**Background**
A brand that sells robot-car kits online to schools and hobbyists needs an L-shaped gear motor with its wheel: a flat gearbox with the motor standing up from one end. Two of them and a castor make a car. Buyers solder on their own leads. Parcels are dropped, and wobbling wheels and loose motors come back as returns.

**Goals**
- Wheel 70 mm across, turning at about 60 rpm unloaded on 6 V, in both directions.
- 0.078 N m at the wheel at about half that speed, for up to a minute at a time.
- Carry 5 N on each wheel, with its axle level.
- Tilting play of no more than 0.5 mm each way at the tread.
- The wheel goes on and comes off by hand; a 2 mm screw can secure it.
- Survive a 0.8 m drop in its bag, and an occasional two-second stall at 12 V.

**Constraints**
- 200,000 a year, at a factory cost of at most 1.20 US dollars with the wheel.
- Supply 3 to 12 V DC. Dry indoor use, 0 to 40 °C.
- The gearbox bolts to a 2 mm upright side plate. The plate has a 9.5 mm hole for the axle, two M3 holes 17.6 mm apart, 8.1 mm behind the axle, and a 4.4 mm locating hole 11.25 mm ahead of it.
- The axle's end fits common hobby wheels: 5.5 mm round with two flats 3.7 mm apart, standing 8.5 mm out of the gearbox face.
- Inside the car, the drive reaches at most 45 mm ahead of the axle, 12 mm behind it and 52 mm in from the plate, and is at most 26 mm high.
- Mass at most 60 g with the wheel.
- The maker is a plastics moulder with hand assembly. Its moulds open straight, without side cores, and its benches have only small hand presses and screwdrivers.

# The design

## What the wheel asks of the motor

The pull at the tread is 0.078 N m / 0.035 m = 2.2 N. With 5 N on the wheel, the tyre needs a grip of 2.2 / 5 = 0.44, so it has to be rubber.

At 30 rpm the wheel delivers 0.078 × 3.14 = 0.25 W. I allow 51% through the gears, so the motor must give 0.48 W. A bought 130-size brushed motor runs at 9,100 rpm free on 6 V and gives 1 N mm at half speed, which is 0.48 W. It comes complete with bearings, brushes and solder terminals. At this cost target I won't build a motor or order a special frame.

The ratio must be about 9,100 / 60 = 152.

## Folding 152:1 into a short box

| Option | Size at the brief's limits | Result |
|---|---|---|
| Three spur meshes | Each about 5.3:1; a 10-tooth pinion of module 0.5 needs a wheel of 27 mm pitch diameter | Over the 26 mm height |
| Four meshes, axes in a row | Motor axis 4 × 11.25 = 45 mm from the axle, before half the motor is added | Over the 45 mm length |
| Four meshes, folded on three axes | Motor axis 22.5 mm from the axle | Chosen |

The meshes are 10:35, 10:35, 9:36 and 9:28, together 152.4:1. The first three have module 0.5 and centres of 0.5 × 45 / 2 = 11.25 mm. That is also where the plate has its locating hole, so the pip that enters the hole can hold the end of the middle pin.

The last mesh carries the most, so it has module 0.6. Its plain centres would be 11.1 mm, and tooth shifts of +0.4 and −0.15 make up the other 0.15 mm.

| Axis | Free speed at 6 V | Torque at rated load |
|---|---|---|
| Motor | 9,100 rpm | 1 N mm |
| First gear | 2,600 rpm | 3 N mm |
| Second gear | 743 rpm | 8.7 N mm |
| Third gear | 186 rpm | 30 N mm |
| Wheel | 59.7 rpm | 78 N mm |

A stall gives 0.16 N m at 6 V and about 0.32 N m at 12 V. The tooth force on the output wheel is then 320 / 8.4 = 38 N. Over the 3.4 mm where both gears have full teeth, with a form factor of 0.35, it bends the teeth to 38 / (3.4 × 0.6 × 0.35) = 53 MPa. Acetal yields at about 65 MPa.

## Keeping a thin wheel from wobbling

The middle of the tyre lies 12.3 mm outside the gearbox face. A journal in the output housing alone would bear over 3.55 mm with 0.15 mm of play. It would tilt by 0.15 / 3.55 rad, or 2.4°, which is 1.5 mm at the tread. Ball bearings would cure that, but don't suit a 1.20 dollar drive.

Instead, a 2 mm steel pin is pressed into the output gear and runs in a second plain bearing in the motor housing. The outermost points of contact are 12.7 mm apart. The tilt falls to (0.075 + 0.04) / 12.7 rad, or 0.5°, which is 0.3 mm at the tread. The second gear idles on the same pin.

With 5 N on the tyre, the pin's bearing takes about 5 × 13.7 / 10 = 7 N and the journal 12 N. Where the shaft leaves the journal, the moment is 5 × 11.65 = 58 N mm. The flatted section has a modulus of about 10 mm³ in its weak direction, so the stress is 6 MPa.

A drop on the wheel drives the axle inward. The pin's end then lands on the floor of its bearing after 0.1 mm, before the second gear loses its end play. Five ribs carry the blow from there to the housing walls.

## Holding motors that vary in size

A 130 can is 20.1 mm across here, but other makes reach 20.4 mm. A sleeve tight on the small can would be stretched by 0.3 / 20.1 = 1.5% on the large one, for good. Moulded hooks over the motor's back would need side cores, or openings through its seat.

So the pocket takes the largest can and six small crush ribs centre this one. A separate strap over the rear boss holds the motor down with two screws. It passes between the solder terminals, which stay free for the iron.

## Pieces, materials and moulds

At 200,000 a year every plastic piece is moulded. All bores lie along the mould's opening direction, so no side cores are needed.

| Piece | Material | Process | What that asks of the shape |
|---|---|---|---|
| Motor and output housing | ABS | Injection moulded | 1.2 mm main walls, 0.5° draft, parted at the seam |
| Motor pinion, second gear, output gear | Acetal | Injection moulded, three-plate | Gates on end faces, clear of the teeth |
| First and third gear | PA6 | Injection moulded, three-plate | Three gates sunk in the back |
| Strap | PA6 | Injection moulded | 1° taper on the legs |
| Wheel centre | ABS | Injection moulded, three-plate | Fed at the hub, so that it runs true |
| Tyre | Natural rubber | Compression moulded, to be ordered from a rubber moulder | Parted at the groove for the rim's bead |

Nylon and acetal alternate along the train, so no teeth mesh with their own material. Bought parts are the motor with a knurled shaft end, two identical 2 × 13.8 mm needle rollers as pins, two 2 × 10 mm case screws and two 2 × 6 mm strap screws. The buyer adds a third 2 × 6 mm screw for the wheel.

## Wiring

The drive has no leads, board or sensor. Current runs from one terminal through the brushes and coils to the other, and swapping the terminals reverses the wheel. The buyer's driver must cut a stall within seconds.

## Assembly in sight, from two sides

1. Press the pinion on the motor shaft. Its tips measure 6.1 mm and pass the 6.25 mm hole in the motor's seat.
2. Push the motor into its sleeve, fit the strap and drive its screws.
3. Turn the housing over. Press in the middle pin and stand the output pin in its bearing.
4. Add the first, second, third and output gears, and grease them. The pinions' teeth run to a point at the free end, so each wheel finds its mesh.
5. Close the output housing with two screws and run the drive both ways.
6. Stretch the tyre over the rim and push the wheel on.

For service, the wheel pulls off, the gearbox unbolts from the plate and two screws open the gear train.

## Check against the brief

| Target | Verdict |
|---|---|
| 70 mm wheel, about 60 rpm both ways | Met: 70 mm with the tyre on its rim (the mould must allow about 1 mm for the stretch). The speed is 59.7 rpm by calculation, less what the gears' drag takes, which is to be measured |
| 0.078 N m at half speed | Not shown: 1 × 152.4 × 0.51 = 78 N mm has no margin, and the 51% is a guess without the journal's friction under 5 N. The losses are to be tested; if they are higher, the motor needs a stronger winding |
| Full pull for a minute | To be tested |
| 5 N on the wheel | 6 MPa in the shaft; creep and shocks to be tested |
| Tilting play 0.5 mm | 0.3 mm at nominal sizes; moulding scatter to be tested |
| Wheel on and off by hand, 2 mm screw | Force to be tested, estimated at 50 N; the shaft has a pilot hole for the screw |
| 0.8 m drop, 12 V stall | To be tested |
| Cost 1.20 dollars | Not costed, which must be done before release, fuse included; served by plain bearings, a standard motor frame, two equal pins and moulds without side cores |
| Plate and axle interfaces | Met: holes 17.6 mm apart and 8.1 mm behind the axle, 8.8 mm collar, 4.2 mm pip, 5.5 × 3.7 mm shaft standing 8.5 mm out; the hub clears the plate by 0.6 mm when pushed in |
| 45 ahead, 12 behind, 52 deep, 26 high | Met: 38.3, 10.7, 46.2 and 22.9 mm |
| 60 g | About 50 g estimated; to be weighed |
| 3 to 12 V, 0 to 40 °C | The motor is rated for 3 to 12 V; the temperatures are to be tested |
| Moulds without side cores, hand assembly | No side cores, but the end wall under the outer strap boss leans 0.06 mm against the core's pull; its draft must be reversed there. Assembly takes only hand presses and screwdrivers |

The weak spots are the price of a cheap drive:
- **Heat.** At rated torque the motor takes about 0.29 A × 6 V = 1.7 W and loses 1.2 W of it. Kept up, that may bring the can to about 80 °C, the limit for ABS. A stall feeds the motor 3 W at 6 V and 12 W at 12 V, and a school kit can't count on its driver to cut it. Safety in a lasting stall is therefore missed: the model has no fuse yet. Before release the motor's supplier must solder in a resettable fuse against the can, as the maker's benches can't, at a little cost in money and voltage. Its rating, its place clear of the sleeve and strap, and the terminal that it leaves for the buyer's lead have still to be worked out. Tests from 3 to 12 V must show that the fuse carries 0.29 A for a minute at 40 °C, yet keeps the can from burning a finger or softening the ABS, both in a lasting stall and when the rated load is kept up.
- **Stalls at 12 V.** The nylon third gear may see 33 to 43 MPa, close to the 45 MPa that damp nylon bears. At 40 °C it and the acetal bear less. With no slip clutch, the brief's occasional stall stays open: the third gear needs wider teeth or a stronger nylon, unless warm stall tests clear it.
- **Overhung plastic shaft.** It sets the payload. If it creeps or breaks in the tests, the steel pin must reach further out into it.
- **Strap.** Its grip fades as the nylon relaxes. Drops with aged straps must show that the motor stays put; otherwise the ring has to be stiffer or the pads higher.
- **Dust.** The seam keeps out coarse dirt only.

design.py (build123d, millimetres) builds the pieces and their assembly, and ends with product, the parts list, where each made piece names the folder of its shop programs. Its other words: bodies: what moves as one, the first standing still; joins: how the copies of a body hold; joints: a tree, each at 0 in the pose drawn; flexible: thin and springy; couples: gears, screws, belts and cables; cables: drawn only; order: each copy with the way it comes from, and how far; show: about six seconds of the product at work; stands: false if it is held, hung or bolted down; mounted: what a wall, door or bench holds; part_of: the larger machine; carries: the load of its use; yearly: how many are made in a year; spec: the ratings, loads, sizes and flows of such a product; drives: what moves each axis; tolerances: datums, sizes and fits that matter, by piece. Part 1 of 2:

FILE: design.py
"""L-shaped 60 rpm gear motor with a 70 mm wheel: the drive of a small robot car."""

from collections import namedtuple
from math import acos, cos, pi, radians, sin, tan

from build123d import *


DRAFT = 0.5
SLOPE = tan(radians(DRAFT))
PIN_SLOPE = tan(radians(0.75))  # on core pins
LEAD_IN, SMALL_LEAD_IN = 0.3, 0.2
ROOT_R, SMALL_ROOT_R = 0.4, 0.3  # inside corners of the mouldings
FOOT = (Align.CENTER, Align.CENTER, Align.MIN)
HEAD = (Align.CENTER, Align.CENTER, Align.MAX)

# Gear train: four spur meshes on three axes, 152.4:1
# Each mesh keeps a contact ratio over 1.1 with its plays taken up; the last is coarser, and bears a stall at 12 V
MODULE, OUTPUT_MODULE = 0.5, 0.6
PRESSURE_ANGLE = 20
BACKLASH = 0.1
Teeth = namedtuple("Teeth", "count module shift addendum dedendum")  # shift, addendum and dedendum in modules
MOTOR_PINION, FIRST_WHEEL = Teeth(10, MODULE, 0.35, 0.75, 1.45), Teeth(35, MODULE, -0.35, 1.2, 1.1)  # the pinion's tips pass the hole for the motor's nose
FIRST_PINION, SECOND_WHEEL = Teeth(10, MODULE, 0.35, 0.95, 1.3), Teeth(35, MODULE, -0.35, 1.05, 1.25)
SECOND_PINION, THIRD_WHEEL = Teeth(9, MODULE, 0.4, 0.85, 1.35), Teeth(36, MODULE, -0.4, 1.1, 1.1)
THIRD_PINION, OUTPUT_WHEEL = Teeth(9, OUTPUT_MODULE, 0.4, 0.85, 1.3), Teeth(28, OUTPUT_MODULE, -0.15, 1.1, 1.1)  # their shifts make up the centres
POINT_L, POINT_DEPTH, POINT_WIDTH = 0.4, 0.6, 0.3  # a pinion's teeth run to a point at its free end, where these shares of their depth and width are left
FIRST_RATIO = FIRST_WHEEL.count / MOTOR_PINION.count
SECOND_RATIO = SECOND_WHEEL.count / FIRST_PINION.count
THIRD_RATIO = THIRD_WHEEL.count / SECOND_PINION.count
OUTPUT_RATIO = OUTPUT_WHEEL.count / THIRD_PINION.count
RATIO = FIRST_RATIO * SECOND_RATIO * THIRD_RATIO * OUTPUT_RATIO
CENTRES = MODULE * (MOTOR_PINION.count + FIRST_WHEEL.count) / 2
MIDDLE_X, MOTOR_X = CENTRES, 2 * CENTRES

# Gearbox: x from the wheel's axis, z from the output face
BOX_W, BOX_H = 22.9, 13.6
BOX_X0, BOX_X1 = -10.7, 31.4
SEAM = BOX_H / 2
WALL = 1.2
CEILING = BOX_H - WALL
FAR_CORNER_R, NEAR_CORNER_R, EDGE_R, INNER_R = 2.6, 2.2, 0.8, 0.5
MOUNT_D, MOUNT_PITCH, MOUNT_BOSS_D = 3.2, 17.6, 5.2  # two M3 chassis bolts at the 17.6 pitch of TT gear motors
MOUNTS = [(BOX_X0 + FAR_CORNER_R, side * MOUNT_PITCH / 2) for side in (1, -1)]
PEG_D, PEG_L, PEG_PLAY, PEG_X, PEG_Y, PEG_RIB_W, SOCKET_BOSS_D = 1.4, 2, 0.15, 5.2, 9.7, 1.6, 3.4
PEGS = [(PEG_X, side * PEG_Y) for side in (1, -1)]
CASE_SCREW_X, CASE_SCREW_Y, SCREW_BOSS_D = 20.2, 8.4, 4.2
CASE_SCREWS = [(CASE_SCREW_X, side * CASE_SCREW_Y) for side in (1, -1)]
HEAD_RECESS_D, HEAD_RECESS_DEPTH, HEAD_BOSS_D = 4.1, 1.9, 5.9  # the screw heads lie sunk
COLLAR_D, COLLAR_H = 8.8, 0.5
PIP_D, PIP_H, PIP_DISH_D, PIP_DISH_DEPTH = 4.2, 1.6, 2.4, 0.15  # locates the gearbox in the chassis plate

# Blunt thread-forming screws for plastics, 2 mm; each goes two diameters or more into its pilot hole, and the plastic's grip locks it
SCREW_D, SCREW_PITCH = 2, 0.63
SCREW_HEAD_D, SCREW_HEAD_H, SCREW_HEAD_R = 3.5, 1.4, 0.9
CROSS_L, CROSS_W, CROSS_DEPTH, CROSS_ANGLE = 2.2, 0.5, 1.1, 56
LONG_SCREW_L, SHORT_SCREW_L = 10, 6
PILOT_D, CLEAR_D, TIP_ROOM = 1.6, 2.3, 0.5

# Pins and gear levels: each gear hangs from the height of its flat back
PIN_D, PIN_L = 2, 13.8  # DIN 5402 needle rollers
PIN_GRIP = 0.02  # the middle pin is pressed into the motor housing, as far as its socket's floor
SOCKET_PLAY, PIN_ROOM = 0.06, 0.2  # round and under its other end, in the pip
PIN_PLAY = 0.08  # in the gears' bores, and in the output pin's bearing
MIDDLE_PIN_TOP, OUTPUT_PIN_TOP = 13.5, 12.4
PIN_BOSS_D, TIP_CLEAR = 4.4, 0.25  # the output pin's boss is relieved, clear of the first gear's teeth
MIDDLE_PLAY, END_PLAY = 0.1, 0.15  # at each thrust face on the middle axis and on the output axis
FIRST_W, SECOND_W, THIRD_W, OUTPUT_W = 1.2, 1.2, 2.1, 4
FIRST_GAP, SECOND_GAP, THIRD_GAP = 0.6, 0.8, 0.5  # under each wheel; 0.25 or more is left when the gears float toward each other
FIRST_Z = 12
SECOND_Z = FIRST_Z - FIRST_W - FIRST_GAP
THIRD_Z = SECOND_Z - SECOND_W - SECOND_GAP
OUTPUT_Z = THIRD_Z - THIRD_W - THIRD_GAP
THRUST_D, THRUST_H = 3.4, 0.2
GATES, GATE_R, GATE_WELL_D, GATE_WELL_DEPTH = 3, 3.8, 1.8, 0.4  # a compound gear's gates lie sunk in its back, outside the faces that run on it
WEB_D, WEB_DEPTH, WEB_T = 12.2, 0.4, 1.5  # the output wheel is cored from both faces
WEB_Z = OUTPUT_Z - WEB_DEPTH
MOTOR_PINION_W, MOTOR_POINT_L, PINION_HUB_D, PINION_HUB_L, PINION_END_T = 4, 0.8, 5.4, 2.5, 0.9
MOTOR_PINION_L = MOTOR_PINION_W + PINION_HUB_L
MOTOR_PINION_GRIP = 0.01  # on the plain shaft; the knurl, which carries the torque, lies in the thick hub only

# Output shaft: the 5.5 double-D of BO and TT wheels
SHAFT_D, SHAFT_FLATS, SHAFT_L = 5.5, 3.7, 8.5
SHAFT_PILOT_L = 5.5  # takes the wheel screw
# Shaft and output pin are one axle, with a bearing in each housing half
JOURNAL_D, JOURNAL_PLAY, SHOULDER_D = 6.5, 0.15, 8.4  # journal and bore narrow outward by the same draft
BEARING_TOP = WEB_Z - WEB_T - THRUST_H - END_PLAY
JOURNAL_L = BEARING_TOP + COLLAR_H + 2 * END_PLAY
OUTPUT_BORE_L = WEB_Z - (OUTPUT_PIN_TOP - PIN_L)
PIN_RIBS, PIN_RIB_W, PIN_RIB_GRIP = 3, 0.4, 0.08  # crush ribs hold the pin, which is pressed to the bore's floor
PIVOT_PLAY = 0.1  # a push on the wheel seats the pin's end in its bearing, and leaves the second gear free
ROOF_RIB_W, ROOF_RIB_H, ROOF_RIB_ANGLES = 1, 1.5, (75, 125, 180, 235, 285)  # carry that push to the walls

# 130 motor: z from the can's front face
CAN_D, CAN_FLATS, CAN_L, CAN_T, CAN_CORNER_R, CAN_EDGE_R = 20.1, 15.1, 20, 0.5, 1.2, 0.8
CAP_L, CAP_SHOULDER_R, CAP_SPIGOT_L, CAP_T = 5, 2, 2.5, 1.1
MOTOR_L = CAN_L + CAP_L
NOSE_D, NOSE_L = 6.15, 1.6  # the 130 frame's front boss
TAIL_D, TAIL_L = 10, 2.3
TAIL_NECK_D, TAIL_NECK_L = 3.4, 0.4
TAIL_SLOT_X, TAIL_SLOT_W, TAIL_SLOT_L = 3.3, 0.8, 5
ARBOR_D, ARBOR_FRONT, ARBOR_REAR, ARBOR_PLAY = 2, 8, 1.2, 0.04
PINION_Z = MOTOR_PINION_W - PINION_END_T - ARBOR_FRONT  # where the pinion's hub begins
KNURL_RIDGES, KNURL_D, KNURL_W, KNURL_L = 6, 2.08, 0.3, 2  # a fine straight knurl in the pinion's hub
NOTCH_W, NOTCH_DEPTH, LUG_W, LUG_L = 4.3, 1.9, 2.2, 1.5
CAP_RECESS_W, CAP_RECESS_DEPTH = 3.5, 1.6
BRUSH_ROOM_D, BRUSH_ROOM_FLATS = 15.8, 12.6
TAB_X, TAB_Y, TAB_Z, TAB_W, TAB_T = 10.7, 5.6, 22.2, 2.1, 0.2
TAB_EYE_L, TAB_EYE_W = 2, 1.2
NIB_Y, NIB_W, NIB_H, NIB_PROUD, NIB_R = 5.3, 1.8, 1.4, 0.7, 0.9
BRUSH_KNEE_X, BRUSH_TIP_X, BRUSH_BEND_R = 5, -2, 0.6
MAGNET_ID, MAGNET_ANGLE, MAGNET_Z, MAGNET_L = 13.8, 90, 3.5, 12.5
CORE_D, CORE_Z, CORE_L, CORE_HUB_D, POLE_W, SHOE_T, SLOT_W = 13, 5.5, 8.5, 4.4, 2, 1, 1.8
COIL_R0, COIL_R1, COIL_T = 2.4, 4.6, 1.6
COMMUTATOR_D, COMMUTATOR_Z, COMMUTATOR_SLIT, RISER_D, RISER_T = 3.4, 18, 0.3, 7, 1
WASHER_D, WASHER_T, ROTOR_PLAY = 4, 0.4, 0.1
CLIP_WIRE_D, CLIP_X, CLIP_BEND_R = 0.7, 6.1, 3
PRELOAD = 0.04  # brushes and magnet clip are drawn this far into what they press on

# Motor sleeve and strap
SLEEVE_TOP = 29.2
SEAT_Z = 17.7
SLEEVE_D, SLEEVE_FLATS, SLEEVE_CORNER_R, SLEEVE_EDGE_R = 22.7, 17.7, 2.3, 0.4
POCKET_D, POCKET_FLATS = 20.4, 15.4  # the largest can of the 130 frame
CAN_RIB_R, CAN_RIB_L, CAN_RIB_POINT, CAN_RIB_Y, CAN_GRIP = 0.4, 7, 2, 4, 0.1  # six crush ribs in the pocket take up the can's play
MOTOR_PLAY = 0.1
STRAP_PITCH, STRAP_BOSS_D, STRAP_BOSS_TOP, STRAP_RIB_W = 24.5, 3.9, 18.9, 3.4
STRAP_SCREWS = [(MOTOR_X + side * STRAP_PITCH / 2, 0) for side in (-1, 1)]
STRAP_SPAN, STRAP_W, STRAP_GAP, STRAP_T, STRAP_DRAFT = 31.6, 7.8, 18, 1.1, 1
STRAP_RISE = SEAT_Z + MOTOR_L - STRAP_BOSS_TOP
EAR_T, RING_D, RING_T, RING_EDGE_R, SHOULDER_R, SHOULDER_INNER_R = 2.1, 14.6, 1.9, 1.6, 2.6, 0.8
EAR_ROOT_R, EAR_SEAT_D, EAR_SEAT_Z = 0.25, 3.8, 1.8  # each screw head lies in a shallow seat
# Two pads, drawn into the end cap, bow the ring far enough for a short motor and damp legs; it presses with about 15 N
PAD_Y, PAD_L, PAD_W, PAD_H = 6.3, 3, 1.2, 0.6

# Wheel: z from its outer face
TYRE_D, TYRE_W, TYRE_EDGE_R, TYRE_LEAD_IN = 70, 10, 0.4, 0.8
TREAD_RIBS, GROOVE_W, GROOVE_DEPTH, GROOVE_FLANK, GROOVE_R = 60, 1.4, 1.1, 10, 0.25
TREAD_PHASE = 4
RIM_D, RIM_T, RIM_DRAFT = 59, 1.2, 1
RIM_Z0, RIM_STEP = 0.4, 0.25
TYRE_STRETCH = 1.4  # the bore is this much smaller than the rim; the tread has its fitted size
BEAD_CREST, BEAD_H = 0.2, 0.3  # keys the tyre on the rim
SPOKES, SPOKE_Z0, SPOKE_Z1 = 6, 5.4, 8.3
PETAL = [(3, 1.9), (6.5, 3.5), (13, 5), (21, 6.1), (29, 5.6)]  # radius, half width
SCOOP = [(5, 1.8, -0.2), (13, 4.4, 0.9), (21, 5.5, 1.4), (28.9, 4.8, 0.9)]  # radius, half width, depth
SCOOP_LIFT = 0.4  # height of the scoop's widest line over the spoke
CROWN_SHARE = 0.5  # the outer face bulges by this much of the scoop's depth
HUB_D, HUB_TOP, HUB_DRAFT, HUB_ROOT_R = 9.8, 14.6, 2, 0.8
HUB_Z0, HUB_RECESS_D, HUB_FLOOR_T = 3, 5.6, 1.8
HUB_DEPTH, HUB_PLAY, HUB_LEAD_IN = 5.8, 0.15, 0.5  # takes the 5.5 double-D shaft
RIB_W, RIB_L, RIB_Y, RIB_GRIP = 0.3, 4.8, 1.2, 0.05  # six crush ribs grip the shaft; the wheel goes on and off with about 50 N
WHEEL_SCREW_Z = HUB_TOP - HUB_DEPTH - HUB_FLOOR_T
STUD_R, STUD_BASE_D, STUD_TOP_D, STUD_TOP, STUD_H, STUD_HOLE_D, STUD_HOLE_L = 9.7, 3.6, 2.5, 11.4, 4.1, 1.1, 2.5
DIMPLE_R, DIMPLE_D, DIMPLE_DEPTH = 9.1, 1.2, 0.7

OUTPUT_FACE = HUB_TOP - HUB_DEPTH + SHAFT_L
MOTOR_FACE = OUTPUT_FACE + SEAT_Z


def polar(radius, angle):
    return radius * cos(angle), radius * sin(angle)


def flatted(diameter, flats, corner=0):
    """A circle with two flats that face along x."""
    with BuildSketch() as outline:
        Circle(diameter / 2)
        Rectangle(flats, diameter + 1, mode=Mode.INTERSECT)
        if corner:
            fillet([v for v in outline.vertices() if abs(abs(v.X) - flats / 2) < 0.01], corner)
    return outline.sketch


def tip_radius(teeth):
    return teeth.module * (teeth.count / 2 + teeth.shift + teeth.addendum)


def toothed(teeth, toward=0, gap=False, depth=1, width=1):
    """Involute teeth with round roots; one tooth, or one gap, points at the angle toward. depth and width shrink each tooth to that share."""
    alpha, step = radians(PRESSURE_ANGLE), 2 * pi / teeth.count
    pitch = teeth.module * teeth.count / 2
    base, tip, root = pitch * cos(alpha), tip_radius(teeth), pitch - teeth.module * (teeth.dedendum - teeth.shift)
    thickness = teeth.module * (pi / 2 + 2 * teeth.shift * tan(alpha)) - BACKLASH / 2
    first = radians(toward) + (step / 2 if gap else 0)
    start = max(base, root + teeth.module / 2)
    radii = [start + (tip - start) * share for share in (0, 0.15, 0.4, 0.7, 1)]
    involute = [(r, thickness / (2 * pitch) + tan(alpha) - alpha - tan(acos(base / r)) + acos(base / r)) for r in radii]
    flank = [(start + (r - start) * depth, half * width) for r, half in involute]
    with BuildSketch() as outline:
        with BuildLine():
            for tooth in range(teeth.count):
                middle = first + tooth * step
                rising = [polar(r, middle - half) for r, half in flank]
                falling = [polar(r, middle + half) for r, half in reversed(flank)]
                Spline(rising)
                Line(rising[-1], falling[0])
                Spline(falling)
                ThreePointArc(falling[-1], polar(root, middle + step / 2), polar(start, middle + step - flank[0][1]))
        make_face()
    return outline.sketch


def bore(diameter, depth, lead=LEAD_IN, slope=0):
    """A cutter for a hole that runs down from z = 0, with a lead-in at its mouth; slope narrows it toward its floor."""
    with BuildPart() as cutter:
        if slope:
            Cone(diameter / 2 - depth * slope, diameter / 2, depth, align=HEAD)
        else:
            Cylinder(diameter / 2, depth, align=HEAD)
        Cone(diameter / 2 - lead * slope, diameter / 2 + lead, lead, align=HEAD)
    return cutter.part


def from_below(z):
    """A plane at that height for features that are entered from underneath."""
    return Plane.XY.offset(z) * Rot(180, 0, 0)


def drafted(outline, height):
    """The outline raised from z = 0, its sides leaning in by the mould's draft."""
    with BuildPart() as prism:
        extrude(outline, height)
        draft(prism.faces().filter_by(Axis.Z, reverse=True), Plane.XY, DRAFT)
    return prism.part


def box_outline():
    with BuildSketch() as outline:
        with Locations(((BOX_X0 + BOX_X1) / 2, 0)):
            Rectangle(BOX_X1 - BOX_X0, BOX_W)
        fillet(outline.vertices().group_by(Axis.X)[0], FAR_CORNER_R)
        fillet(outline.vertices().group_by(Axis.X)[-1], NEAR_CORNER_R)
    return outline.sketch


def wall_bosses(places, diameter):
    """Round bosses, each run out into its side wall."""
    with BuildSketch() as bosses:
        for x, y in places:
            SlotCenterPoint((x, 1.5 * y), (x, y), diameter)
    return bosses.sketch


def gear_room(peg_boss_d):
    """The inside of a housing half, from the seam at z = 0 up to its floor."""
    with BuildSketch() as outline:
        with Locations(((BOX_X0 + BOX_X1) / 2, 0)):
            Rectangle(BOX_X1 - BOX_X0 - 2 * WALL, BOX_W - 2 * WALL)
        with Locations(MOUNTS):
            Circle(MOUNT_BOSS_D / 2, mode=Mode.SUBTRACT)
        add(wall_bosses(PEGS, peg_boss_d), mode=Mode.SUBTRACT)
        add(wall_bosses(CASE_SCREWS, SCREW_BOSS_D), mode=Mode.SUBTRACT)
        corners = outline.vertices()
        fillet(corners.group_by(Axis.Y)[0] + corners.group_by(Axis.Y)[-1] + corners.group_by(Axis.X)[0], INNER_R)
    with BuildPart() as room:
        add(drafted(outline.sketch, SEAM - WALL))
        fillet(room.faces().sort_by(Axis.Z)[-1].edges(), ROOT_R)
    return room.part


def make_output_housing():
    with BuildPart() as housing:
        add(from_below(SEAM) * drafted(box_outline(), SEAM))
        fillet(housing.faces().sort_by(Axis.Z)[0].edges(), EDGE_R)
        # Gear room, with a ledge over each screw head
        add(from_below(SEAM) * gear_room(SOCKET_BOSS_D), mode=Mode.SUBTRACT)
        with BuildSketch(Plane.XY.offset(WALL)):
            add(wall_bosses(CASE_SCREWS, HEAD_BOSS_D))
            Rectangle(3 * BOX_X1, BOX_W - WALL, mode=Mode.INTERSECT)
        extrude(amount=HEAD_RECESS_DEPTH)
        # Bearing of the output shaft: a collar outside, and a boss that rises into the output wheel
        with Locations((0, 0, -COLLAR_H)):
            Cylinder(COLLAR_D / 2, COLLAR_H, align=FOOT)
        fillet(housing.faces().sort_by(Axis.Z)[0].edges(), LEAD_IN)
        with Locations((0, 0, WALL)):
            Cone(COLLAR_D / 2, COLLAR_D / 2 - (BEARING_TOP - WALL) * PIN_SLOPE, BEARING_TOP - WALL, align=FOOT)
        boss_rings = housing.edges().filter_by(GeomType.CIRCLE).filter_by(lambda edge: abs(edge.radius - COLLAR_D / 2) < 0.01)
        fillet(boss_rings.sort_by(Axis.Z)[-1], ROOT_R)
        with Locations((0, 0, BEARING_TOP)):
            add(bore(JOURNAL_D + JOURNAL_PLAY, BEARING_TOP + COLLAR_H, slope=SLOPE), mode=Mode.SUBTRACT)
        # Pip with a dished end, which holds the socket of the middle pin
        with Locations((MIDDLE_X, 0, -PIP_H)):
            Cylinder(PIP_D / 2, PIP_H, align=FOOT)
        fillet(housing.faces().sort_by(Axis.Z)[0].edges(), LEAD_IN)
        with Locations((MIDDLE_X, 0, -PIP_H)):
            Cone(PIP_DISH_D / 2, PIP_DISH_D / 4, PIP_DISH_DEPTH, align=FOOT, mode=Mode.SUBTRACT)
        with Locations((MIDDLE_X, 0, WALL)):
            add(bore(PIN_D + SOCKET_PLAY, WALL - (MIDDLE_PIN_TOP - PIN_L) + PIN_ROOM), mode=Mode.SUBTRACT)
        with Locations([(x, y, SEAM) for x, y in PEGS]):
            add(bore(PEG_D + PEG_PLAY, SEAM - WALL, lead=SMALL_LEAD_IN, slope=SLOPE), mode=Mode.SUBTRACT)
        with Locations(MOUNTS):
            Cone(MOUNT_D / 2, MOUNT_D / 2 + SEAM * SLOPE, SEAM, align=FOOT, mode=Mode.SUBTRACT)
        with Locations(CASE_SCREWS):
            Cone(CLEAR_D / 2, CLEAR_D / 2 + SEAM * SLOPE, SEAM, align=FOOT, mode=Mode.SUBTRACT)
            Cylinder(HEAD_RECESS_D / 2, HEAD_RECESS_DEPTH, align=FOOT, mode=Mode.SUBTRACT)
    return housing.part


def make_motor_housing():
    half = BOX_H - SEAM
    mouth = 2 * (SLEEVE_TOP - SEAT_Z) * SLOPE
    with BuildPart() as housing:
        add(Pos(0, 0, SEAM) * drafted(box_outline(), half))
        fillet(housing.faces().sort_by(Axis.Z)[-1].edges(), EDGE_R)
        # Sleeve, and a ribbed boss on each of its flats for the strap
        add(Pos(MOTOR_X, 0, CEILING) * drafted(flatted(SLEEVE_D, SLEEVE_FLATS, SLEEVE_CORNER_R), SLEEVE_TOP - CEILING))
        fillet(housing.faces().sort_by(Axis.Z)[-1].edges(), SLEEVE_EDGE_R)
        with BuildSketch(mode=Mode.PRIVATE) as bosses:
            with Locations(STRAP_SCREWS):
                Circle(STRAP_BOSS_D / 2)
            with Locations((MOTOR_X, 0)):
                Rectangle(STRAP_PITCH, STRAP_RIB_W)
        add(Pos(0, 0, BOX_H) * drafted(bosses.sketch, STRAP_BOSS_TOP - BOX_H))
        with Locations([(x, y, STRAP_BOSS_TOP) for x, y in STRAP_SCREWS]):
            add(bore(PILOT_D, SHORT_SCREW_L - EAR_SEAT_Z + TIP_ROOM, lead=SMALL_LEAD_IN, slope=PIN_SLOPE), mode=Mode.SUBTRACT)
        # The motor's pocket keys it by its flats; the hole in the seat centres its nose
        pocket = flatted(POCKET_D + mouth, POCKET_FLATS + mouth, CAN_CORNER_R)
        add(from_below(SLEEVE_TOP) * Pos(MOTOR_X, 0) * drafted(pocket, SLEEVE_TOP - SEAT_Z), mode=Mode.SUBTRACT)
        chamfer(housing.faces().sort_by(Axis.Z)[-1].inner_wires()[0].edges(), SMALL_LEAD_IN)
        with Locations((MOTOR_X, 0, SEAT_Z)):
            add(bore(NOSE_D + MOTOR_PLAY, 2 * WALL), mode=Mode.SUBTRACT)
        # Crush ribs with pointed ends: two on each flat, one on each round side
        rib_x, rib_y = ((size - CAN_GRIP) / 2 + CAN_RIB_R for size in (CAN_FLATS, CAN_D))
        rib_top_r = CAN_RIB_R - CAN_RIB_L * SLOPE
        with Locations((MOTOR_X, 0, SEAT_Z + CAN_RIB_L)):
            with Locations([(u * rib_x, v * CAN_RIB_Y) for u in (1, -1) for v in (1, -1)] + [(0, rib_y), (0, -rib_y)]):
                Cone(CAN_RIB_R, rib_top_r, CAN_RIB_L, align=HEAD)
                Cone(rib_top_r, 0, CAN_RIB_POINT, align=FOOT)
        # Gear room, cored up to the motor's seat
        add(Pos(0, 0, SEAM) * gear_room(PEG_RIB_W), mode=Mode.SUBTRACT)
        with BuildSketch(mode=Mode.PRIVATE) as pinion_room:
            with Locations((MOTOR_X, 0)):
                add(flatted(CAN_D, CAN_FLATS - 2 * MOTOR_PLAY, CAN_CORNER_R))
            add(wall_bosses(CASE_SCREWS, SCREW_BOSS_D + ROOT_R), mode=Mode.SUBTRACT)
        add(Pos(0, 0, CEILING - WALL) * drafted(pinion_room.sketch, SEAT_Z - CEILING), mode=Mode.SUBTRACT)
        # Boss that holds the middle pin and sets the first gear's height
        with Locations(from_below(FIRST_Z + MIDDLE_PLAY) * Pos(MIDDLE_X, 0)):
            Cylinder(PIN_BOSS_D / 2, CEILING - FIRST_Z - MIDDLE_PLAY, align=HEAD)
            add(bore(PIN_D - PIN_GRIP, MIDDLE_PIN_TOP - FIRST_Z - MIDDLE_PLAY, lead=SMALL_LEAD_IN), mode=Mode.SUBTRACT)
        # Ribbed boss in which the output pin runs; it sets the second gear's height
        with BuildSketch(Plane.XY.offset(CEILING)):
            for angle in ROOF_RIB_ANGLES:
                Rectangle(BOX_W, ROOF_RIB_W, rotation=angle, align=(Align.MIN, Align.CENTER))
            Rectangle(-2 * BOX_X0 - WALL, BOX_W - WALL, mode=Mode.INTERSECT)
        extrude(amount=-ROOF_RIB_H)
        with BuildSketch(Plane.XY.offset(CEILING)):
            Circle(PIN_BOSS_D / 2)
            with Locations((MIDDLE_X, 0)):
                Circle(tip_radius(FIRST_WHEEL) + TIP_CLEAR, mode=Mode.SUBTRACT)
        extrude(amount=SECOND_Z + END_PLAY - CEILING)
        with Locations(from_below(SECOND_Z + END_PLAY)):
            add(bore(PIN_D + PIN_PLAY, OUTPUT_PIN_TOP + PIVOT_PLAY - SECOND_Z - END_PLAY, lead=SMALL_LEAD_IN), mode=Mode.SUBTRACT)
        with Locations(Plane.XY.offset(SEAM)):
            with Locations(MOUNTS):
                Cone(MOUNT_D / 2 + half * SLOPE, MOUNT_D / 2, half, align=FOOT, mode=Mode.SUBTRACT)
            with Locations(PEGS):
                Cylinder(PEG_D / 2, PEG_L, align=HEAD)
        chamfer(housing.edges().group_by(Axis.Z)[0], LEAD_IN)
        # Pilot holes of the case screws, cored from both ends
        with Locations([from_below(SEAM) * Pos(x, y) for x, y in CASE_SCREWS]):
            add(bore(PILOT_D, CEILING - SEAM, slope=PIN_SLOPE), mode=Mode.SUBTRACT)
        with Locations([(x, y, SEAT_Z) for x, y in CASE_SCREWS]):
            add(bore(CLEAR_D, SEAT_Z - CEILING, lead=SMALL_LEAD_IN, slope=PIN_SLOPE), mode=Mode.SUBTRACT)
    return housing.part


def gear_wheel(teeth, toward, width):
    """A wheel that hangs from z = 0, its tips chamfered on the back, which goes into mesh first."""
    with BuildPart() as wheel:
        extrude(toothed(teeth, toward, gap=True), -width)
        with BuildSketch(Plane.XZ) as blank:
            Rectangle(tip_radius(teeth) + LEAD_IN, width, align=(Align.MIN, Align.MAX))
            chamfer(blank.vertices().group_by(Axis.X)[-1].sort_by(Axis.Y)[-1], 2 * LEAD_IN)
        revolve(axis=Axis.Z, mode=Mode.INTERSECT)
    return wheel.part


def gear_pinion(teeth, toward, width, point):
    """A pinion that hangs from z = 0; at its lower end the teeth run to a point, which turns the mating wheel into mesh."""
    full, pointed = toothed(teeth, toward), toothed(teeth, toward, depth=POINT_DEPTH, width=POINT_WIDTH)
    with BuildPart() as pinion:
        extrude(full, point - width)
        loft([Pos(0, 0, point - width) * full, Pos(0, 0, -width) * pointed], ruled=True)
    return pinion.part


def compound_gear(wheel, wheel_toward, width, pinion, pinion_toward, length):
    """A wheel that hangs from z = 0, and under it a pinion that ends in a thrust ring."""
    with BuildPart() as gear:
        add(gear_wheel(wheel, wheel_toward, width))
        add(gear_pinion(pinion, pinion_toward, length - THRUST_H, POINT_L))
        Cylinder(THRUST_D / 2, length, align=HEAD)
        add(bore(PIN_D + PIN_PLAY, length), mode=Mode.SUBTRACT)
        with PolarLocations(GATE_R, GATES):
            Cone(GATE_WELL_D / 2 - GATE_WELL_DEPTH / 2, GATE_WELL_D / 2, GATE_WELL_DEPTH, align=HEAD, mode=Mode.SUBTRACT)
    return gear.part


def make_first_gear():
    return compound_gear(FIRST_WHEEL, 0, FIRST_W, FIRST_PINION, 180, FIRST_Z - THIRD_Z - MIDDLE_PLAY)


def make_second_gear():
    return compound_gear(SECOND_WHEEL, 0, SECOND_W, SECOND_PINION, 0, SECOND_Z - WEB_Z - END_PLAY)


def make_third_gear():
    return compound_gear(THIRD_WHEEL, 180, THIRD_W, THIRD_PINION, 180, THIRD_Z - WALL - MIDDLE_PLAY)


def make_output_gear():
    """The last wheel and the shaft in one; z = 0 is the back of the wheel's rim."""
    length = OUTPUT_Z + SHAFT_L
    with BuildPart() as gear:
        add(gear_wheel(OUTPUT_WHEEL, 0, OUTPUT_W))
        # Both faces are cored down to the web; the bearing's boss enters the one, the second pinion the other
        Cylinder(WEB_D / 2, WEB_DEPTH, align=HEAD, mode=Mode.SUBTRACT)
        with Locations((0, 0, -WEB_DEPTH - WEB_T)):
            Cylinder(WEB_D / 2, OUTPUT_W, align=HEAD, mode=Mode.SUBTRACT)
        web_rings = gear.edges().filter_by(GeomType.CIRCLE).filter_by(lambda edge: abs(edge.radius - WEB_D / 2) < 0.01)
        fillet(web_rings.sort_by(Axis.Z)[1:3], SMALL_ROOT_R)
        with Locations((0, 0, -WEB_DEPTH - WEB_T)):
            Cylinder(SHOULDER_D / 2, THRUST_H, align=HEAD)
            with Locations((0, 0, -THRUST_H)):
                Cone(JOURNAL_D / 2 - JOURNAL_L * SLOPE, JOURNAL_D / 2, JOURNAL_L, align=HEAD)
        chamfer(gear.faces().sort_by(Axis.Z)[0].edges(), END_PLAY)
        extrude(Plane.XY.offset(-OUTPUT_W) * flatted(SHAFT_D, SHAFT_FLATS), OUTPUT_W - length)
        fillet(gear.faces().filter_by(Axis.Z).sort_by(Axis.Z)[1].inner_wires()[0].edges(), SMALL_ROOT_R)
        chamfer(gear.faces().sort_by(Axis.Z)[0].edges(), LEAD_IN)
        with Locations((0, 0, -WEB_DEPTH)):
            add(bore(PIN_D + SOCKET_PLAY, OUTPUT_BORE_L), mode=Mode.SUBTRACT)
        with BuildSketch(Plane.XY.offset(-WEB_DEPTH - OUTPUT_BORE_L)):
            with PolarLocations(PIN_D / 2, PIN_RIBS):
                Rectangle(PIN_RIB_W, PIN_RIB_W)
            Circle((PIN_D - PIN_RIB_GRIP) / 2, mode=Mode.SUBTRACT)
        extrude(amount=OUTPUT_BORE_L - 2 * LEAD_IN)
        with Locations(from_below(-length)):
            add(bore(PILOT_D, SHAFT_PILOT_L, lead=SMALL_LEAD_IN), mode=Mode.SUBTRACT)
    return gear.part


def make_motor_pinion():
    """A cap that goes on the shaft as far as its closed end; the teeth stand on z = 0, and the hub hangs under them."""
    with BuildPart() as pinion:
        add(from_below(0) * gear_pinion(MOTOR_PINION, 180, MOTOR_PINION_W, MOTOR_POINT_L))
        Cone(PINION_HUB_D / 2 - PINION_HUB_L * PIN_SLOPE, PINION_HUB_D / 2, PINION_HUB_L, align=HEAD)
        chamfer(pinion.faces().sort_by(Axis.Z)[0].edges(), LEAD_IN)
        with Locations(from_below(-PINION_HUB_L)):
            add(bore(ARBOR_D - MOTOR_PINION_GRIP, MOTOR_PINION_L - PINION_END_T), mode=Mode.SUBTRACT)
    return pinion.part


def make_strap():
    """z = 0 is the underside of the ears."""
    height = STRAP_RISE + RING_T
    outside = STRAP_GAP / 2 + STRAP_T
    with BuildPart() as strap:
        # Legs and bridge
        with BuildSketch():
            Rectangle(2 * outside, STRAP_W)
        extrude(amount=height, taper=STRAP_DRAFT)
        fillet(strap.faces().sort_by(Axis.Z)[-1].edges().filter_by(Axis.Y), SHOULDER_R)
        # Ears
        with BuildSketch():
            SlotOverall(STRAP_SPAN, STRAP_W)
        extrude(amount=EAR_T, taper=STRAP_DRAFT)
        fillet(strap.edges().filter_by(Axis.Y).group_by(Axis.Z)[0], EAR_ROOT_R)
        with BuildSketch(Plane.XZ) as opening:
            Trapezoid(STRAP_GAP, STRAP_RISE, 90 - STRAP_DRAFT, align=(Align.CENTER, Align.MIN))
            fillet(opening.vertices().group_by(Axis.Y)[-1], SHOULDER_INNER_R)
        extrude(amount=STRAP_W, both=True, mode=Mode.SUBTRACT)
        # Ring round the motor's rear boss
        with BuildSketch(Plane.XZ) as ring:
            with Locations((0, STRAP_RISE)):
                Rectangle(RING_D / 2, RING_T, align=(Align.MIN, Align.MIN))
            fillet(ring.vertices().group_by(Axis.Y)[-1].sort_by(Axis.X)[-1], RING_EDGE_R)
        revolve(axis=Axis.Z)
        with Locations(from_below(STRAP_RISE)):
            add(bore(TAIL_D + 2 * MOTOR_PLAY, RING_T), mode=Mode.SUBTRACT)
        # Pads that press on the end cap
        with BuildSketch(Plane.XY.offset(STRAP_RISE)):
            with GridLocations(0, 2 * PAD_Y, 1, 2):
                SlotOverall(PAD_L, PAD_W)
        extrude(amount=-PAD_H)
        with GridLocations(STRAP_PITCH, 0, 2, 1):
            Cylinder(CLEAR_D / 2, EAR_T, align=FOOT, mode=Mode.SUBTRACT)
            with Locations((0, 0, EAR_SEAT_Z)):
                Cylinder(EAR_SEAT_D / 2, EAR_T - EAR_SEAT_Z, align=FOOT, mode=Mode.SUBTRACT)
    return strap.part


def petal():
    """One spoke along x: crowned on the outer side, scooped out on the side toward the gearbox."""
    with BuildPart() as spoke:
        with BuildSketch(Plane.XY.offset(SPOKE_Z0)):
            with BuildLine():
                for side in (1, -1):
                    Spline([(r, side * w) for r, w in PETAL])
                for r, w in (PETAL[0], PETAL[-1]):
                    Line((r, w), (r, -w))
            make_face()
        extrude(amount=SPOKE_Z1 - SPOKE_Z0)
        for face, share, mode in ((SPOKE_Z0, CROWN_SHARE, Mode.ADD), (SPOKE_Z1, 1, Mode.SUBTRACT)):
            for r, w, depth in SCOOP:
                with BuildSketch(Plane.YZ.offset(r)):
                    with Locations((0, face + SCOOP_LIFT)):
                        Ellipse(w, share * depth + SCOOP_LIFT)
            loft(mode=mode)
    return spoke.part


def bead(radius):
    """The section of the bead between rim and tyre, from below."""
    crest, foot = BEAD_CREST / 2, BEAD_CREST / 2 + BEAD_H
    return [(radius, SPOKE_Z0 - foot), (radius + BEAD_H, SPOKE_Z0 - crest), (radius + BEAD_H, SPOKE_Z0 + crest), (radius, SPOKE_Z0 + foot)]


def make_wheel_centre():
    rim, inner = RIM_D / 2, RIM_D / 2 - RIM_T
    lean, taper = tan(radians(HUB_DRAFT)), (SPOKE_Z0 - RIM_Z0) * tan(radians(RIM_DRAFT))
    with BuildPart() as wheel:
        with PolarLocations(0, SPOKES):
            add(petal())
        Cylinder(rim - RIM_T / 2, TYRE_W, align=FOOT, mode=Mode.INTERSECT)
        # Rim: it narrows both ways from the bead, and steps out under the spokes
        with BuildSketch(Plane.XZ):
            Polygon((inner, TYRE_W), (inner - taper, SPOKE_Z0), (inner + RIM_STEP - taper, SPOKE_Z0), (inner + RIM_STEP, RIM_Z0),
                    (rim, RIM_Z0), *bead(rim + taper), (rim, TYRE_W), align=None)
        revolve(axis=Axis.Z)
        # Hub
        with Locations((0, 0, SPOKE_Z0)):
            Cone(HUB_D / 2, HUB_D / 2 - (HUB_TOP - SPOKE_Z0) * lean, HUB_TOP - SPOKE_Z0, align=FOOT)
            Cone(HUB_D / 2 - (SPOKE_Z0 - HUB_Z0) * lean, HUB_D / 2, SPOKE_Z0 - HUB_Z0, align=HEAD)
        fillet(wheel.faces().sort_by(Axis.Z)[-1].edges(), LEAD_IN)
        hub_rings = wheel.edges().filter_by(GeomType.CIRCLE).filter_by(lambda edge: edge.radius <= HUB_D / 2)
        fillet(hub_rings.filter_by_position(Axis.Z, SPOKE_Z0 - LEAD_IN, SPOKE_Z1 + LEAD_IN), HUB_ROOT_R)
        extrude(Plane.XY.offset(HUB_TOP) * flatted(SHAFT_D + HUB_PLAY, SHAFT_FLATS + HUB_PLAY), -HUB_DEPTH, mode=Mode.SUBTRACT)
        chamfer(wheel.faces().sort_by(Axis.Z)[-1].inner_wires()[0].edges(), HUB_LEAD_IN)
        # Crush ribs: two along each flat, one along each round side
        with BuildSketch(Plane.XY.offset(HUB_TOP - HUB_DEPTH)):
            with GridLocations(0, 2 * RIB_Y, 1, 2):
                Rectangle(SHAFT_D, RIB_W)
            Rectangle(RIB_W, SHAFT_D + 2 * HUB_PLAY)
            add(flatted(SHAFT_D - RIB_GRIP, SHAFT_FLATS - RIB_GRIP), mode=Mode.SUBTRACT)
        extrude(amount=RIB_L)
        recess = WHEEL_SCREW_Z - HUB_Z0
        with Locations((0, 0, HUB_Z0)):
            Cone(HUB_RECESS_D / 2, HUB_RECESS_D / 2 - recess * lean, recess, align=FOOT, mode=Mode.SUBTRACT)
            Cylinder(CLEAR_D / 2, HUB_TOP - HUB_Z0, align=FOOT, mode=Mode.SUBTRACT)
        # A hollow stud on every other spoke, a dimple on those between
        with PolarLocations(STUD_R, SPOKES // 2, start_angle=360 / SPOKES):
            with Locations((0, 0, STUD_TOP)):
                Cone(STUD_BASE_D / 2, STUD_TOP_D / 2, STUD_H, align=HEAD)
                Cylinder(STUD_HOLE_D / 2, STUD_HOLE_L, align=HEAD, mode=Mode.SUBTRACT)
        with PolarLocations(DIMPLE_R, SPOKES // 2):
            with Locations((0, 0, SPOKE_Z1)):
                Cylinder(DIMPLE_D / 2, DIMPLE_DEPTH, align=HEAD, mode=Mode.SUBTRACT)
    return wheel.part


def make_tyre():
    inner, outer = (RIM_D - TYRE_STRETCH) / 2, TYRE_D / 2
    with BuildPart() as tyre:
        with BuildSketch(Plane.XZ) as section:
            Polygon((outer, 0), (outer, TYRE_W), (inner + TYRE_LEAD_IN, TYRE_W), (inner, TYRE_W - TYRE_LEAD_IN),
                    *reversed(bead(inner)), (inner, TYRE_LEAD_IN), (inner + TYRE_LEAD_IN, 0), align=None)
            fillet(section.vertices().group_by(Axis.X)[-1], TYRE_EDGE_R)
        revolve(axis=Axis.Z)
        # Cross grooves between the ribs of the tread
        with BuildSketch(mode=Mode.PRIVATE) as groove:
            Trapezoid(GROOVE_W, GROOVE_DEPTH, 90 - GROOVE_FLANK, rotation=90, align=(Align.CENTER, Align.MIN))
            fillet(groove.vertices().group_by(Axis.X)[0], GROOVE_R)
        with BuildSketch():
            with PolarLocations(outer, TREAD_RIBS, start_angle=TREAD_PHASE):
                add(groove.sketch)
        extrude(amount=TYRE_W, mode=Mode.SUBTRACT)
    return tyre.part


def make_motor_can():
    with BuildPart() as can:
        extrude(flatted(CAN_D, CAN_FLATS, CAN_CORNER_R), CAN_L)
        fillet(can.faces().sort_by(Axis.Z)[0].edges(), CAN_EDGE_R)
        Cylinder(NOSE_D / 2, NOSE_L, align=HEAD)
        extrude(Plane.XY.offset(CAN_T) * flatted(CAN_D - 2 * CAN_T, CAN_FLATS - 2 * CAN_T, CAN_CORNER_R - CAN_T), CAN_L, mode=Mode.SUBTRACT)
        with Locations((0, 0, CAN_T)):
            Cylinder(NOSE_D / 2 - CAN_T, NOSE_L, align=HEAD, mode=Mode.SUBTRACT)
        Cylinder(ARBOR_D / 2 + CAN_T, NOSE_L, align=HEAD, mode=Mode.SUBTRACT)
        # On each round side a lug is cut free and bent in over the end cap's ledge
        with BuildSketch(Plane.XZ) as notch:
            with Locations((0, CAN_L)):
                Rectangle(NOTCH_W, NOTCH_DEPTH - CAN_T, align=(Align.CENTER, Align.MAX))
                with GridLocations((NOTCH_W + LUG_W) / 2, 0, 2, 1):
                    SlotOverall(2 * NOTCH_DEPTH, (NOTCH_W - LUG_W) / 2, rotation=90)
        extrude(amount=CAN_D, both=True, mode=Mode.SUBTRACT)
        with Locations((0, 0, CAN_L - NOTCH_DEPTH + CAN_T)):
            with GridLocations(0, CAN_D - LUG_L - CAN_T / 2, 1, 2):
                Box(LUG_W, LUG_L, CAN_T, align=FOOT)
    return can.part


def brush_path():
    """A brush arm from above: solder tab, knee, and the leaf that lies on the commutator."""
    leaf = (COMMUTATOR_D + TAB_T) / 2 - PRELOAD
    with BuildSketch() as strip:
        with BuildLine():
            FilletPolyline((TAB_X, TAB_Y), (BRUSH_KNEE_X, TAB_Y), (BRUSH_KNEE_X, leaf), (BRUSH_TIP_X, leaf), radius=BRUSH_BEND_R)
            offset(amount=TAB_T / 2, side=Side.BOTH, kind=Kind.INTERSECTION)
        make_face()
    return strip.sketch


def make_motor_end_cap():
    ledge = CAN_L - NOTCH_DEPTH + CAN_T
    with BuildPart() as cap:
        with Locations((0, 0, CAN_L)):
            Cylinder(CAN_D / 2, CAP_L, align=FOOT)
        fillet(cap.edges().sort_by(Axis.Z)[-1], CAP_SHOULDER_R)
        Box(CAN_FLATS, 2 * CAN_D, MOTOR_L, align=FOOT, mode=Mode.INTERSECT)
        extrude(Plane.XY.offset(CAN_L) * flatted(CAN_D - 2 * CAN_T, CAN_FLATS - 2 * CAN_T, CAN_CORNER_R - CAN_T), -CAP_SPIGOT_L)
        extrude(Plane.XY.offset(MOTOR_L - CAP_T) * flatted(BRUSH_ROOM_D, BRUSH_ROOM_FLATS), -CAP_L - CAP_SPIGOT_L, mode=Mode.SUBTRACT)
        with Locations((0, 0, ledge)):
            with GridLocations(0, CAN_D, 1, 2):
                Box(CAP_RECESS_W, 2 * CAP_RECESS_DEPTH, MOTOR_L, align=FOOT, mode=Mode.SUBTRACT)
        # A nib stands proud of the outer flat behind each solder tab
        with BuildSketch(Plane.XZ, mode=Mode.PRIVATE) as nib:
            with Locations((CAN_FLATS / 2, TAB_Z + TAB_W / 2)):
                Rectangle(2 * NIB_PROUD, NIB_H, align=(Align.CENTER, Align.MIN))
            fillet(nib.vertices().group_by(Axis.X)[-1].sort_by(Axis.Y)[-1], NIB_R)
        for side in (1, -1):
            extrude(Plane.XZ.offset(side * NIB_Y) * nib.sketch_local, NIB_W / 2, both=True)
        # Rear boss, which is the rear bearing
        with Locations((0, 0, MOTOR_L)):
            Cylinder(TAIL_D / 2, TAIL_L, align=FOOT)
        fillet(cap.faces().sort_by(Axis.Z)[-1].edges(), LEAD_IN)
        with Locations((TAIL_SLOT_X, 0, MOTOR_L + TAIL_L)):
            Box(TAIL_SLOT_W, TAIL_SLOT_L, TAIL_L / 2, align=HEAD, mode=Mode.SUBTRACT)
        with Locations((0, 0, MOTOR_L + TAIL_L)):
            Cone(TAIL_NECK_D / 2, TAIL_NECK_D / 2 - TAIL_NECK_L, TAIL_NECK_L, align=FOOT)
        Cylinder((ARBOR_D + ARBOR_PLAY) / 2, MOTOR_L + TAIL_L + TAIL_NECK_L, align=FOOT, mode=Mode.SUBTRACT)
        # Slits that hold the brush arms
        with Locations((CAN_FLATS / 2, 0, TAB_Z)):
            with GridLocations(0, 2 * TAB_Y, 1, 2):
                Box(CAN_FLATS - 2 * BRUSH_KNEE_X, TAB_T, TAB_W, mode=Mode.SUBTRACT)
    return cap.part


def make_motor_brush():
    with BuildPart() as brush:
        extrude(brush_path(), TAB_W / 2, both=True)
        with BuildSketch(Plane.XZ):
            SlotOverall(2 * TAB_X, TAB_W)
            with Locations((TAB_X - TAB_EYE_L / 2 - (TAB_W - TAB_EYE_W) / 2, 0)):
                SlotOverall(TAB_EYE_L, TAB_EYE_W, mode=Mode.SUBTRACT)
        extrude(amount=CAN_D, both=True, mode=Mode.INTERSECT)
    return brush.part


def make_motor_magnet():
    with BuildPart() as magnet:
        with BuildSketch(Plane.XZ.rotated((0, 0, 90 - MAGNET_ANGLE / 2))):
            with Locations((MAGNET_ID / 2, MAGNET_Z)):
                Rectangle((CAN_D - MAGNET_ID) / 2 - CAN_T, MAGNET_L, align=(Align.MIN, Align.MIN))
        revolve(axis=Axis.Z, revolution_arc=MAGNET_ANGLE)
    return magnet.part


def make_motor_magnet_clip():
    """A wire hairpin that wedges the two magnets apart."""
    half = radians(MAGNET_ANGLE / 2)
    leg = CLIP_X / tan(half) - (CLIP_WIRE_D / 2 - PRELOAD) / sin(half)
    with BuildPart() as clip:
        with BuildLine(Plane.YZ.offset(CLIP_X)) as path:
            FilletPolyline((-leg, MAGNET_Z), (-leg, MAGNET_Z + MAGNET_L), (leg, MAGNET_Z + MAGNET_L), (leg, MAGNET_Z), radius=CLIP_BEND_R)
        with BuildSketch(Plane.XY.offset(MAGNET_Z)):
            with Locations((CLIP_X, -leg)):
                Circle(CLIP_WIRE_D / 2)
        sweep(path=path.line)
    return clip.part


def make_motor_bush():
    with BuildPart() as bush:
        with Locations((0, 0, CAN_T)):
            Cylinder(NOSE_D / 2 - CAN_T, NOSE_L, align=HEAD)
            Cylinder((ARBOR_D + ARBOR_PLAY) / 2, NOSE_L, align=HEAD, mode=Mode.SUBTRACT)
    return bush.part


def make_motor_shaft():
    with BuildPart() as shaft:
        with Locations((0, 0, -ARBOR_FRONT)):
            Cylinder(ARBOR_D / 2, ARBOR_FRONT + MOTOR_L + TAIL_L + ARBOR_REAR, align=FOOT)
        chamfer(shaft.edges().filter_by(GeomType.CIRCLE), SMALL_LEAD_IN)
        # Straight knurl, on which the pinion is pressed
        with BuildSketch(Plane.XY.offset(PINION_Z)):
            with PolarLocations((KNURL_D - KNURL_W) / 2, KNURL_RIDGES):
                Circle(KNURL_W / 2)
        extrude(amount=KNURL_L)
    return shaft.part


def make_motor_core():
    # Three poles; the stack of laminations is one solid
    with BuildPart() as core:
        with BuildSketch(Plane.XY.offset(CORE_Z)):
            Circle(CORE_D / 2)
            Circle(CORE_D / 2 - SHOE_T, mode=Mode.SUBTRACT)
            with PolarLocations(CORE_D / 2, 3, start_angle=60):
                Rectangle(4 * SHOE_T, SLOT_W, mode=Mode.SUBTRACT)
            with PolarLocations(0, 3):
                Rectangle((CORE_D - SHOE_T) / 2, POLE_W, align=(Align.MIN, Align.CENTER))
            Circle(CORE_HUB_D / 2)
            Circle(ARBOR_D / 2, mode=Mode.SUBTRACT)
        extrude(amount=CORE_L)
    return core.part


def make_motor_coil():
    # The turns of wire on one pole are one solid, without their ends
    with BuildPart() as coil:
        with BuildSketch(Plane.YZ.offset(COIL_R0)):
            with Locations((0, CORE_Z + CORE_L / 2)):
                RectangleRounded(POLE_W + 2 * COIL_T, CORE_L + 2 * COIL_T, COIL_T)
                Rectangle(POLE_W, CORE_L, mode=Mode.SUBTRACT)
        extrude(amount=COIL_R1 - COIL_R0)
    return coil.part


def make_motor_commutator():
    # Three copper segments and their insulating sleeve are one solid
    top = MOTOR_L - CAP_T - WASHER_T - ROTOR_PLAY
    with BuildPart() as commutator:
        with BuildSketch(Plane.XY.offset(COMMUTATOR_Z)):
            Circle(COMMUTATOR_D / 2)
            with PolarLocations(COMMUTATOR_D / 2, 3):
                Rectangle(2 * COMMUTATOR_SLIT, COMMUTATOR_SLIT, mode=Mode.SUBTRACT)
        extrude(amount=top - COMMUTATOR_Z)
        with Locations((0, 0, COMMUTATOR_Z)):
            Cylinder(RISER_D / 2, RISER_T, align=HEAD)
            Cylinder(COMMUTATOR_D / 2, COMMUTATOR_Z - CORE_Z - CORE_L, align=HEAD)
        Cylinder(ARBOR_D / 2, top, align=FOOT, mode=Mode.SUBTRACT)
    return commutator.part


def make_motor_washer():
    with BuildPart() as washer:
        Cylinder(WASHER_D / 2, WASHER_T, align=FOOT)
        Cylinder(ARBOR_D / 2, WASHER_T, align=FOOT, mode=Mode.SUBTRACT)
    return washer.part


def make_gear_pin():
    with BuildPart() as pin:
        Cylinder(PIN_D / 2, PIN_L, align=FOOT)
        chamfer(pin.edges().filter_by(GeomType.CIRCLE), SMALL_LEAD_IN)
    return pin.part


def tapping_screw(length):
    """Pan head with a cross recess; it bears on z = 0 and points down."""
    with BuildPart() as screw:
        Cylinder(SCREW_HEAD_D / 2, SCREW_HEAD_H, align=FOOT)
        fillet(screw.edges().sort_by(Axis.Z)[-1], SCREW_HEAD_R)
        Cylinder(SCREW_D / 2, length, align=HEAD)
        chamfer(screw.edges().sort_by(Axis.Z)[0], SMALL_LEAD_IN)
        for plane in (Plane.XZ, Plane.YZ):
            with BuildSketch(plane):
                with Locations((0, SCREW_HEAD_H)):
                    Trapezoid(CROSS_L, CROSS_DEPTH, CROSS_ANGLE, rotation=180, align=(Align.CENTER, Align.MIN))
            extrude(amount=CROSS_W / 2, both=True, mode=Mode.SUBTRACT)
    return screw.part


def bought_screw(length, grams):
    thread = {"male": True, "d": SCREW_D, "pitch": -SCREW_PITCH, "from": [0, 0, 0], "to": [0, 0, -length]}
    name = f"thread-forming pan head screw for plastics, cross recess, PB {SCREW_D} x {length}"
    return {"bought": name, "material": "steel", "finish": "nickel", "grams": grams, "threads": [thread]}


def make_case_screw():
    return tapping_screw(LONG_SCREW_L)


def make_strap_screw():
    return tapping_screw(SHORT_SCREW_L)


def make_wheel_screw():
    return tapping_screw(SHORT_SCREW_L)

if __name__ == "__main__":
    box, motor = Pos(0, 0, OUTPUT_FACE), Pos(MOTOR_X, 0, MOTOR_FACE)
    pin, case_screw, strap_screw = make_gear_pin(), make_case_screw(), make_strap_screw()
    magnet, brush, coil, washer = make_motor_magnet(), make_motor_brush(), make_motor_coil(), make_motor_washer()
    assembly = Compound(children=[
        box * make_motor_housing(),  # Motor housing-1
        box * make_output_housing(),  # Output housing-1
        *[box * Pos(x, y, HEAD_RECESS_DEPTH) * Rot(180, 0, 0) * case_screw for x, y in CASE_SCREWS],  # Case screw
        box * Pos(MIDDLE_X, 0, MIDDLE_PIN_TOP - PIN_L) * pin,  # Gear pin-1
        box * Pos(0, 0, OUTPUT_PIN_TOP - PIN_L) * pin,  # Gear pin-2
        box * Pos(MIDDLE_X, 0, FIRST_Z) * make_first_gear(),  # First gear-1
        box * Pos(0, 0, SECOND_Z) * make_second_gear(),  # Second gear-1
        box * Pos(MIDDLE_X, 0, THIRD_Z) * make_third_gear(),  # Third gear-1
        box * Pos(0, 0, OUTPUT_Z) * make_output_gear(),  # Output gear-1
        motor * Pos(0, 0, PINION_Z) * Rot(180, 0, 0) * make_motor_pinion(),  # Motor pinion-1
        motor * make_motor_can(),  # Motor can-1
        motor * make_motor_end_cap(),  # Motor end cap-1
        motor * make_motor_bush(),  # Motor bush-1
        *[motor * Rot(0, 0, turn) * magnet for turn in (0, 180)],  # Motor magnet
        motor * make_motor_magnet_clip(),  # Motor magnet clip-1
        *[motor * Pos(0, 0, TAB_Z) * Rot(turn, 0, 0) * brush for turn in (0, 180)],  # Motor brush with terminal
        motor * make_motor_shaft(),  # Motor shaft-1
        motor * make_motor_core(),  # Motor rotor core-1
        *[motor * Rot(0, 0, turn) * coil for turn in (0, 120, 240)],  # Motor coil
        motor * make_motor_commutator(),  # Motor commutator-1
        *[motor * Pos(0, 0, z) * washer for z in (CAN_T + ROTOR_PLAY, MOTOR_L - CAP_T - WASHER_T - ROTOR_PLAY)],  # Motor thrust washer
        box * Pos(MOTOR_X, 0, STRAP_BOSS_TOP) * make_strap(),  # Strap-1
        *[box * Pos(x, y, STRAP_BOSS_TOP + EAR_SEAT_Z) * strap_screw for x, y in STRAP_SCREWS],  # Strap screw
        Location() * make_wheel_centre(),  # Wheel centre-1
        Location() * make_tyre(),  # Tyre-1
        Pos(0, 0, WHEEL_SCREW_Z) * Rot(180, 0, 0) * make_wheel_screw(),  # Wheel screw-1
    ])

MOTOR_RPM, MOTOR_N_MM = 9100, 1  # free speed and rated torque at 6 V
RATED_N_M, PEAK_N_M = 0.078, 0.16  # at the wheel, with 51% left by the four meshes
MOTOR = f"small brushed DC motor 130, 6 V (3 to 12 V), {MOTOR_RPM} rpm, 0.5 A stalled, with solder terminals and a knurled shaft end"
YELLOW, NATURAL, IVORY = "#f8dc10 plastic", "#f4f2ea plastic", "#f6f1dc plastic"
STATOR = ["Motor can-1", "Motor end cap-1", "Motor bush-1", "Motor magnet-1", "Motor magnet-2", "Motor magnet clip-1", "Motor brush with terminal-1", "Motor brush with terminal-2"]
ROTOR = ["Motor shaft-1", "Motor rotor core-1", "Motor coil-1", "Motor coil-2", "Motor coil-3", "Motor commutator-1", "Motor thrust washer-1", "Motor thrust washer-2"]
UP, DOWN = [0, 0, 1], [0, 0, -1]
RUNNING_BAND, GRIP_BAND = [-0.035, 0.035], [-0.015, 0.05]  # the core pins of these bores are lapped to the first mouldings
GEAR_BORE = {"features": [{"at": [0, 0, -FIRST_W], "d": PIN_D + PIN_PLAY, "size": RUNNING_BAND}]}

product = {
    "name": "L-shaped gear motor with wheel",
    "yearly": 200000,
    "pieces": {
        "Motor housing": {"folder": "motor_housing", "material": "ABS", "finish": YELLOW},
        "Output housing": {"folder": "output_housing", "material": "ABS", "finish": YELLOW},
        "Motor pinion": {"folder": "motor_pinion", "material": "acetal (POM)", "finish": NATURAL},
        "First gear": {"folder": "first_gear", "material": "PA6", "finish": NATURAL},
        "Second gear": {"folder": "second_gear", "material": "acetal (POM)", "finish": NATURAL},
        "Third gear": {"folder": "third_gear", "material": "PA6", "finish": NATURAL},
        "Output gear": {"folder": "output_gear", "material": "acetal (POM)", "finish": NATURAL},
        "Strap": {"folder": "strap", "material": "PA6", "finish": NATURAL, "flexible": True},  # its legs and ring spring; its ears are stiff
        "Wheel centre": {"folder": "wheel_centre", "material": "ABS", "finish": IVORY},
        "Tyre": {"folder": "tyre", "material": "rubber NR", "finish": "black rubber"},
        "Gear pin": {"bought": f"needle roller DIN 5402 {PIN_D} x {PIN_L}, hardened and ground", "material": "steel", "finish": "steel", "grams": 0.34},
        "Case screw": bought_screw(LONG_SCREW_L, 0.25),
        "Strap screw": bought_screw(SHORT_SCREW_L, 0.18),
        "Wheel screw": bought_screw(SHORT_SCREW_L, 0.18),  # sold without it: the buyer adds this one
        # The motor is bought whole; the weights of its parts are estimates
        "Motor can": {"bought": MOTOR, "material": "steel", "finish": "zinc steel", "grams": 5.4},
        "Motor end cap": {"bought": MOTOR, "material": "PA6", "finish": "black plastic", "grams": 1},
        "Motor bush": {"bought": MOTOR, "material": "sintered bronze", "finish": "bronze", "grams": 0.2},
        "Motor magnet": {"bought": MOTOR, "material": "ferrite", "finish": "dark grey", "grams": 2.2},
        "Motor magnet clip": {"bought": MOTOR, "material": "spring steel", "finish": "steel", "grams": 0.1},
        "Motor brush with terminal": {"bought": MOTOR, "material": "phosphor bronze", "finish": "nickel", "grams": 0.06},
        "Motor shaft": {"bought": MOTOR, "material": "steel", "finish": "steel", "grams": 0.9},
        "Motor rotor core": {"bought": MOTOR, "material": "steel", "finish": "steel", "grams": 4.2},
        "Motor coil": {"bought": MOTOR, "material": "copper", "finish": "copper", "grams": 0.6},
        "Motor commutator": {"bought": MOTOR, "material": "copper", "finish": "copper", "grams": 0.3},
        "Motor thrust washer": {"bought": MOTOR, "material": "PA6", "finish": NATURAL, "grams": 0.01},
    },
    "bodies": {
        "gearbox": ["Motor housing-1", "Output housing-1"],
        "wheel": ["Output gear-1", "Gear pin-2", "Wheel centre-1", "Tyre-1", "Wheel screw-1"],
        "third gear": ["Third gear-1"],
        "second gear": ["Second gear-1"],
        "first gear": ["First gear-1"],
        "rotor": [*ROTOR, "Motor pinion-1"],
    },
    "joins": [
        ["Motor pinion-1", "Motor shaft-1", "press"],  # on the knurl
        ["Motor can-1", "Motor housing-1", "press"],  # lightly, on the crush ribs; the strap holds it down
        ["Gear pin-1", "Motor housing-1", "press"],
        ["Gear pin-2", "Output gear-1", "press"],  # on the crush ribs
        ["Wheel centre-1", "Output gear-1", "press"],  # on the crush ribs; the flats carry the torque, so none reaches the wheel screw
        ["Tyre-1", "Wheel centre-1", "press"],  # stretched over the rim and its bead
    ],
    "joints": [
        {"name": "wheel", "type": "hinge", "on": "gearbox", "moves": "wheel", "at": [0, 0, OUTPUT_FACE], "axis": UP},
        {"name": "third gear", "type": "hinge", "on": "gearbox", "moves": "third gear", "at": [MIDDLE_X, 0, OUTPUT_FACE + THIRD_Z], "axis": UP},
        {"name": "second gear", "type": "hinge", "on": "gearbox", "moves": "second gear", "at": [0, 0, OUTPUT_FACE + SECOND_Z], "axis": UP},
        {"name": "first gear", "type": "hinge", "on": "gearbox", "moves": "first gear", "at": [MIDDLE_X, 0, OUTPUT_FACE + FIRST_Z], "axis": UP},
        {"name": "rotor", "type": "hinge", "on": "gearbox", "moves": "rotor", "at": [MOTOR_X, 0, MOTOR_FACE], "axis": UP},
    ],
    "couples": [
        {"follows": "third gear", "drive": "wheel", "ratio": -OUTPUT_RATIO, "between": ["Third gear-1", "Output gear-1"]},
        {"follows": "second gear", "drive": "third gear", "ratio": -THIRD_RATIO, "between": ["Second gear-1", "Third gear-1"]},
        {"follows": "first gear", "drive": "second gear", "ratio": -SECOND_RATIO, "between": ["First gear-1", "Second gear-1"]},
        {"follows": "rotor", "drive": "first gear", "ratio": -FIRST_RATIO, "between": ["Motor pinion-1", "First gear-1"]},
    ],
    # All at 6 V: the speed is the free speed and halves at the rated torque; the peak is the stall
    "drives": [{"joint": "wheel", "by": ["Motor can-1", "Motor shaft-1"], "rated": RATED_N_M, "peak": PEAK_N_M, "speed": round(6 * MOTOR_RPM / RATIO), "brake": False}],
    # Supply: one rail, 6 V DC (3 to 12 V), 0.07 A free and 0.5 A stalled, from the buyer's H-bridge of 0.8 A or more.
    # It runs from one solder terminal through its brush, the commutator and the coils to the other; swapping them reverses the wheel.
    # The drive is sold without leads, and has no board, brake, encoder, fuse or stop button.
    # A stalled motor takes 3 W at 6 V and 12 W at 12 V, so the H-bridge must cut a stall within seconds.
    "cables": [],
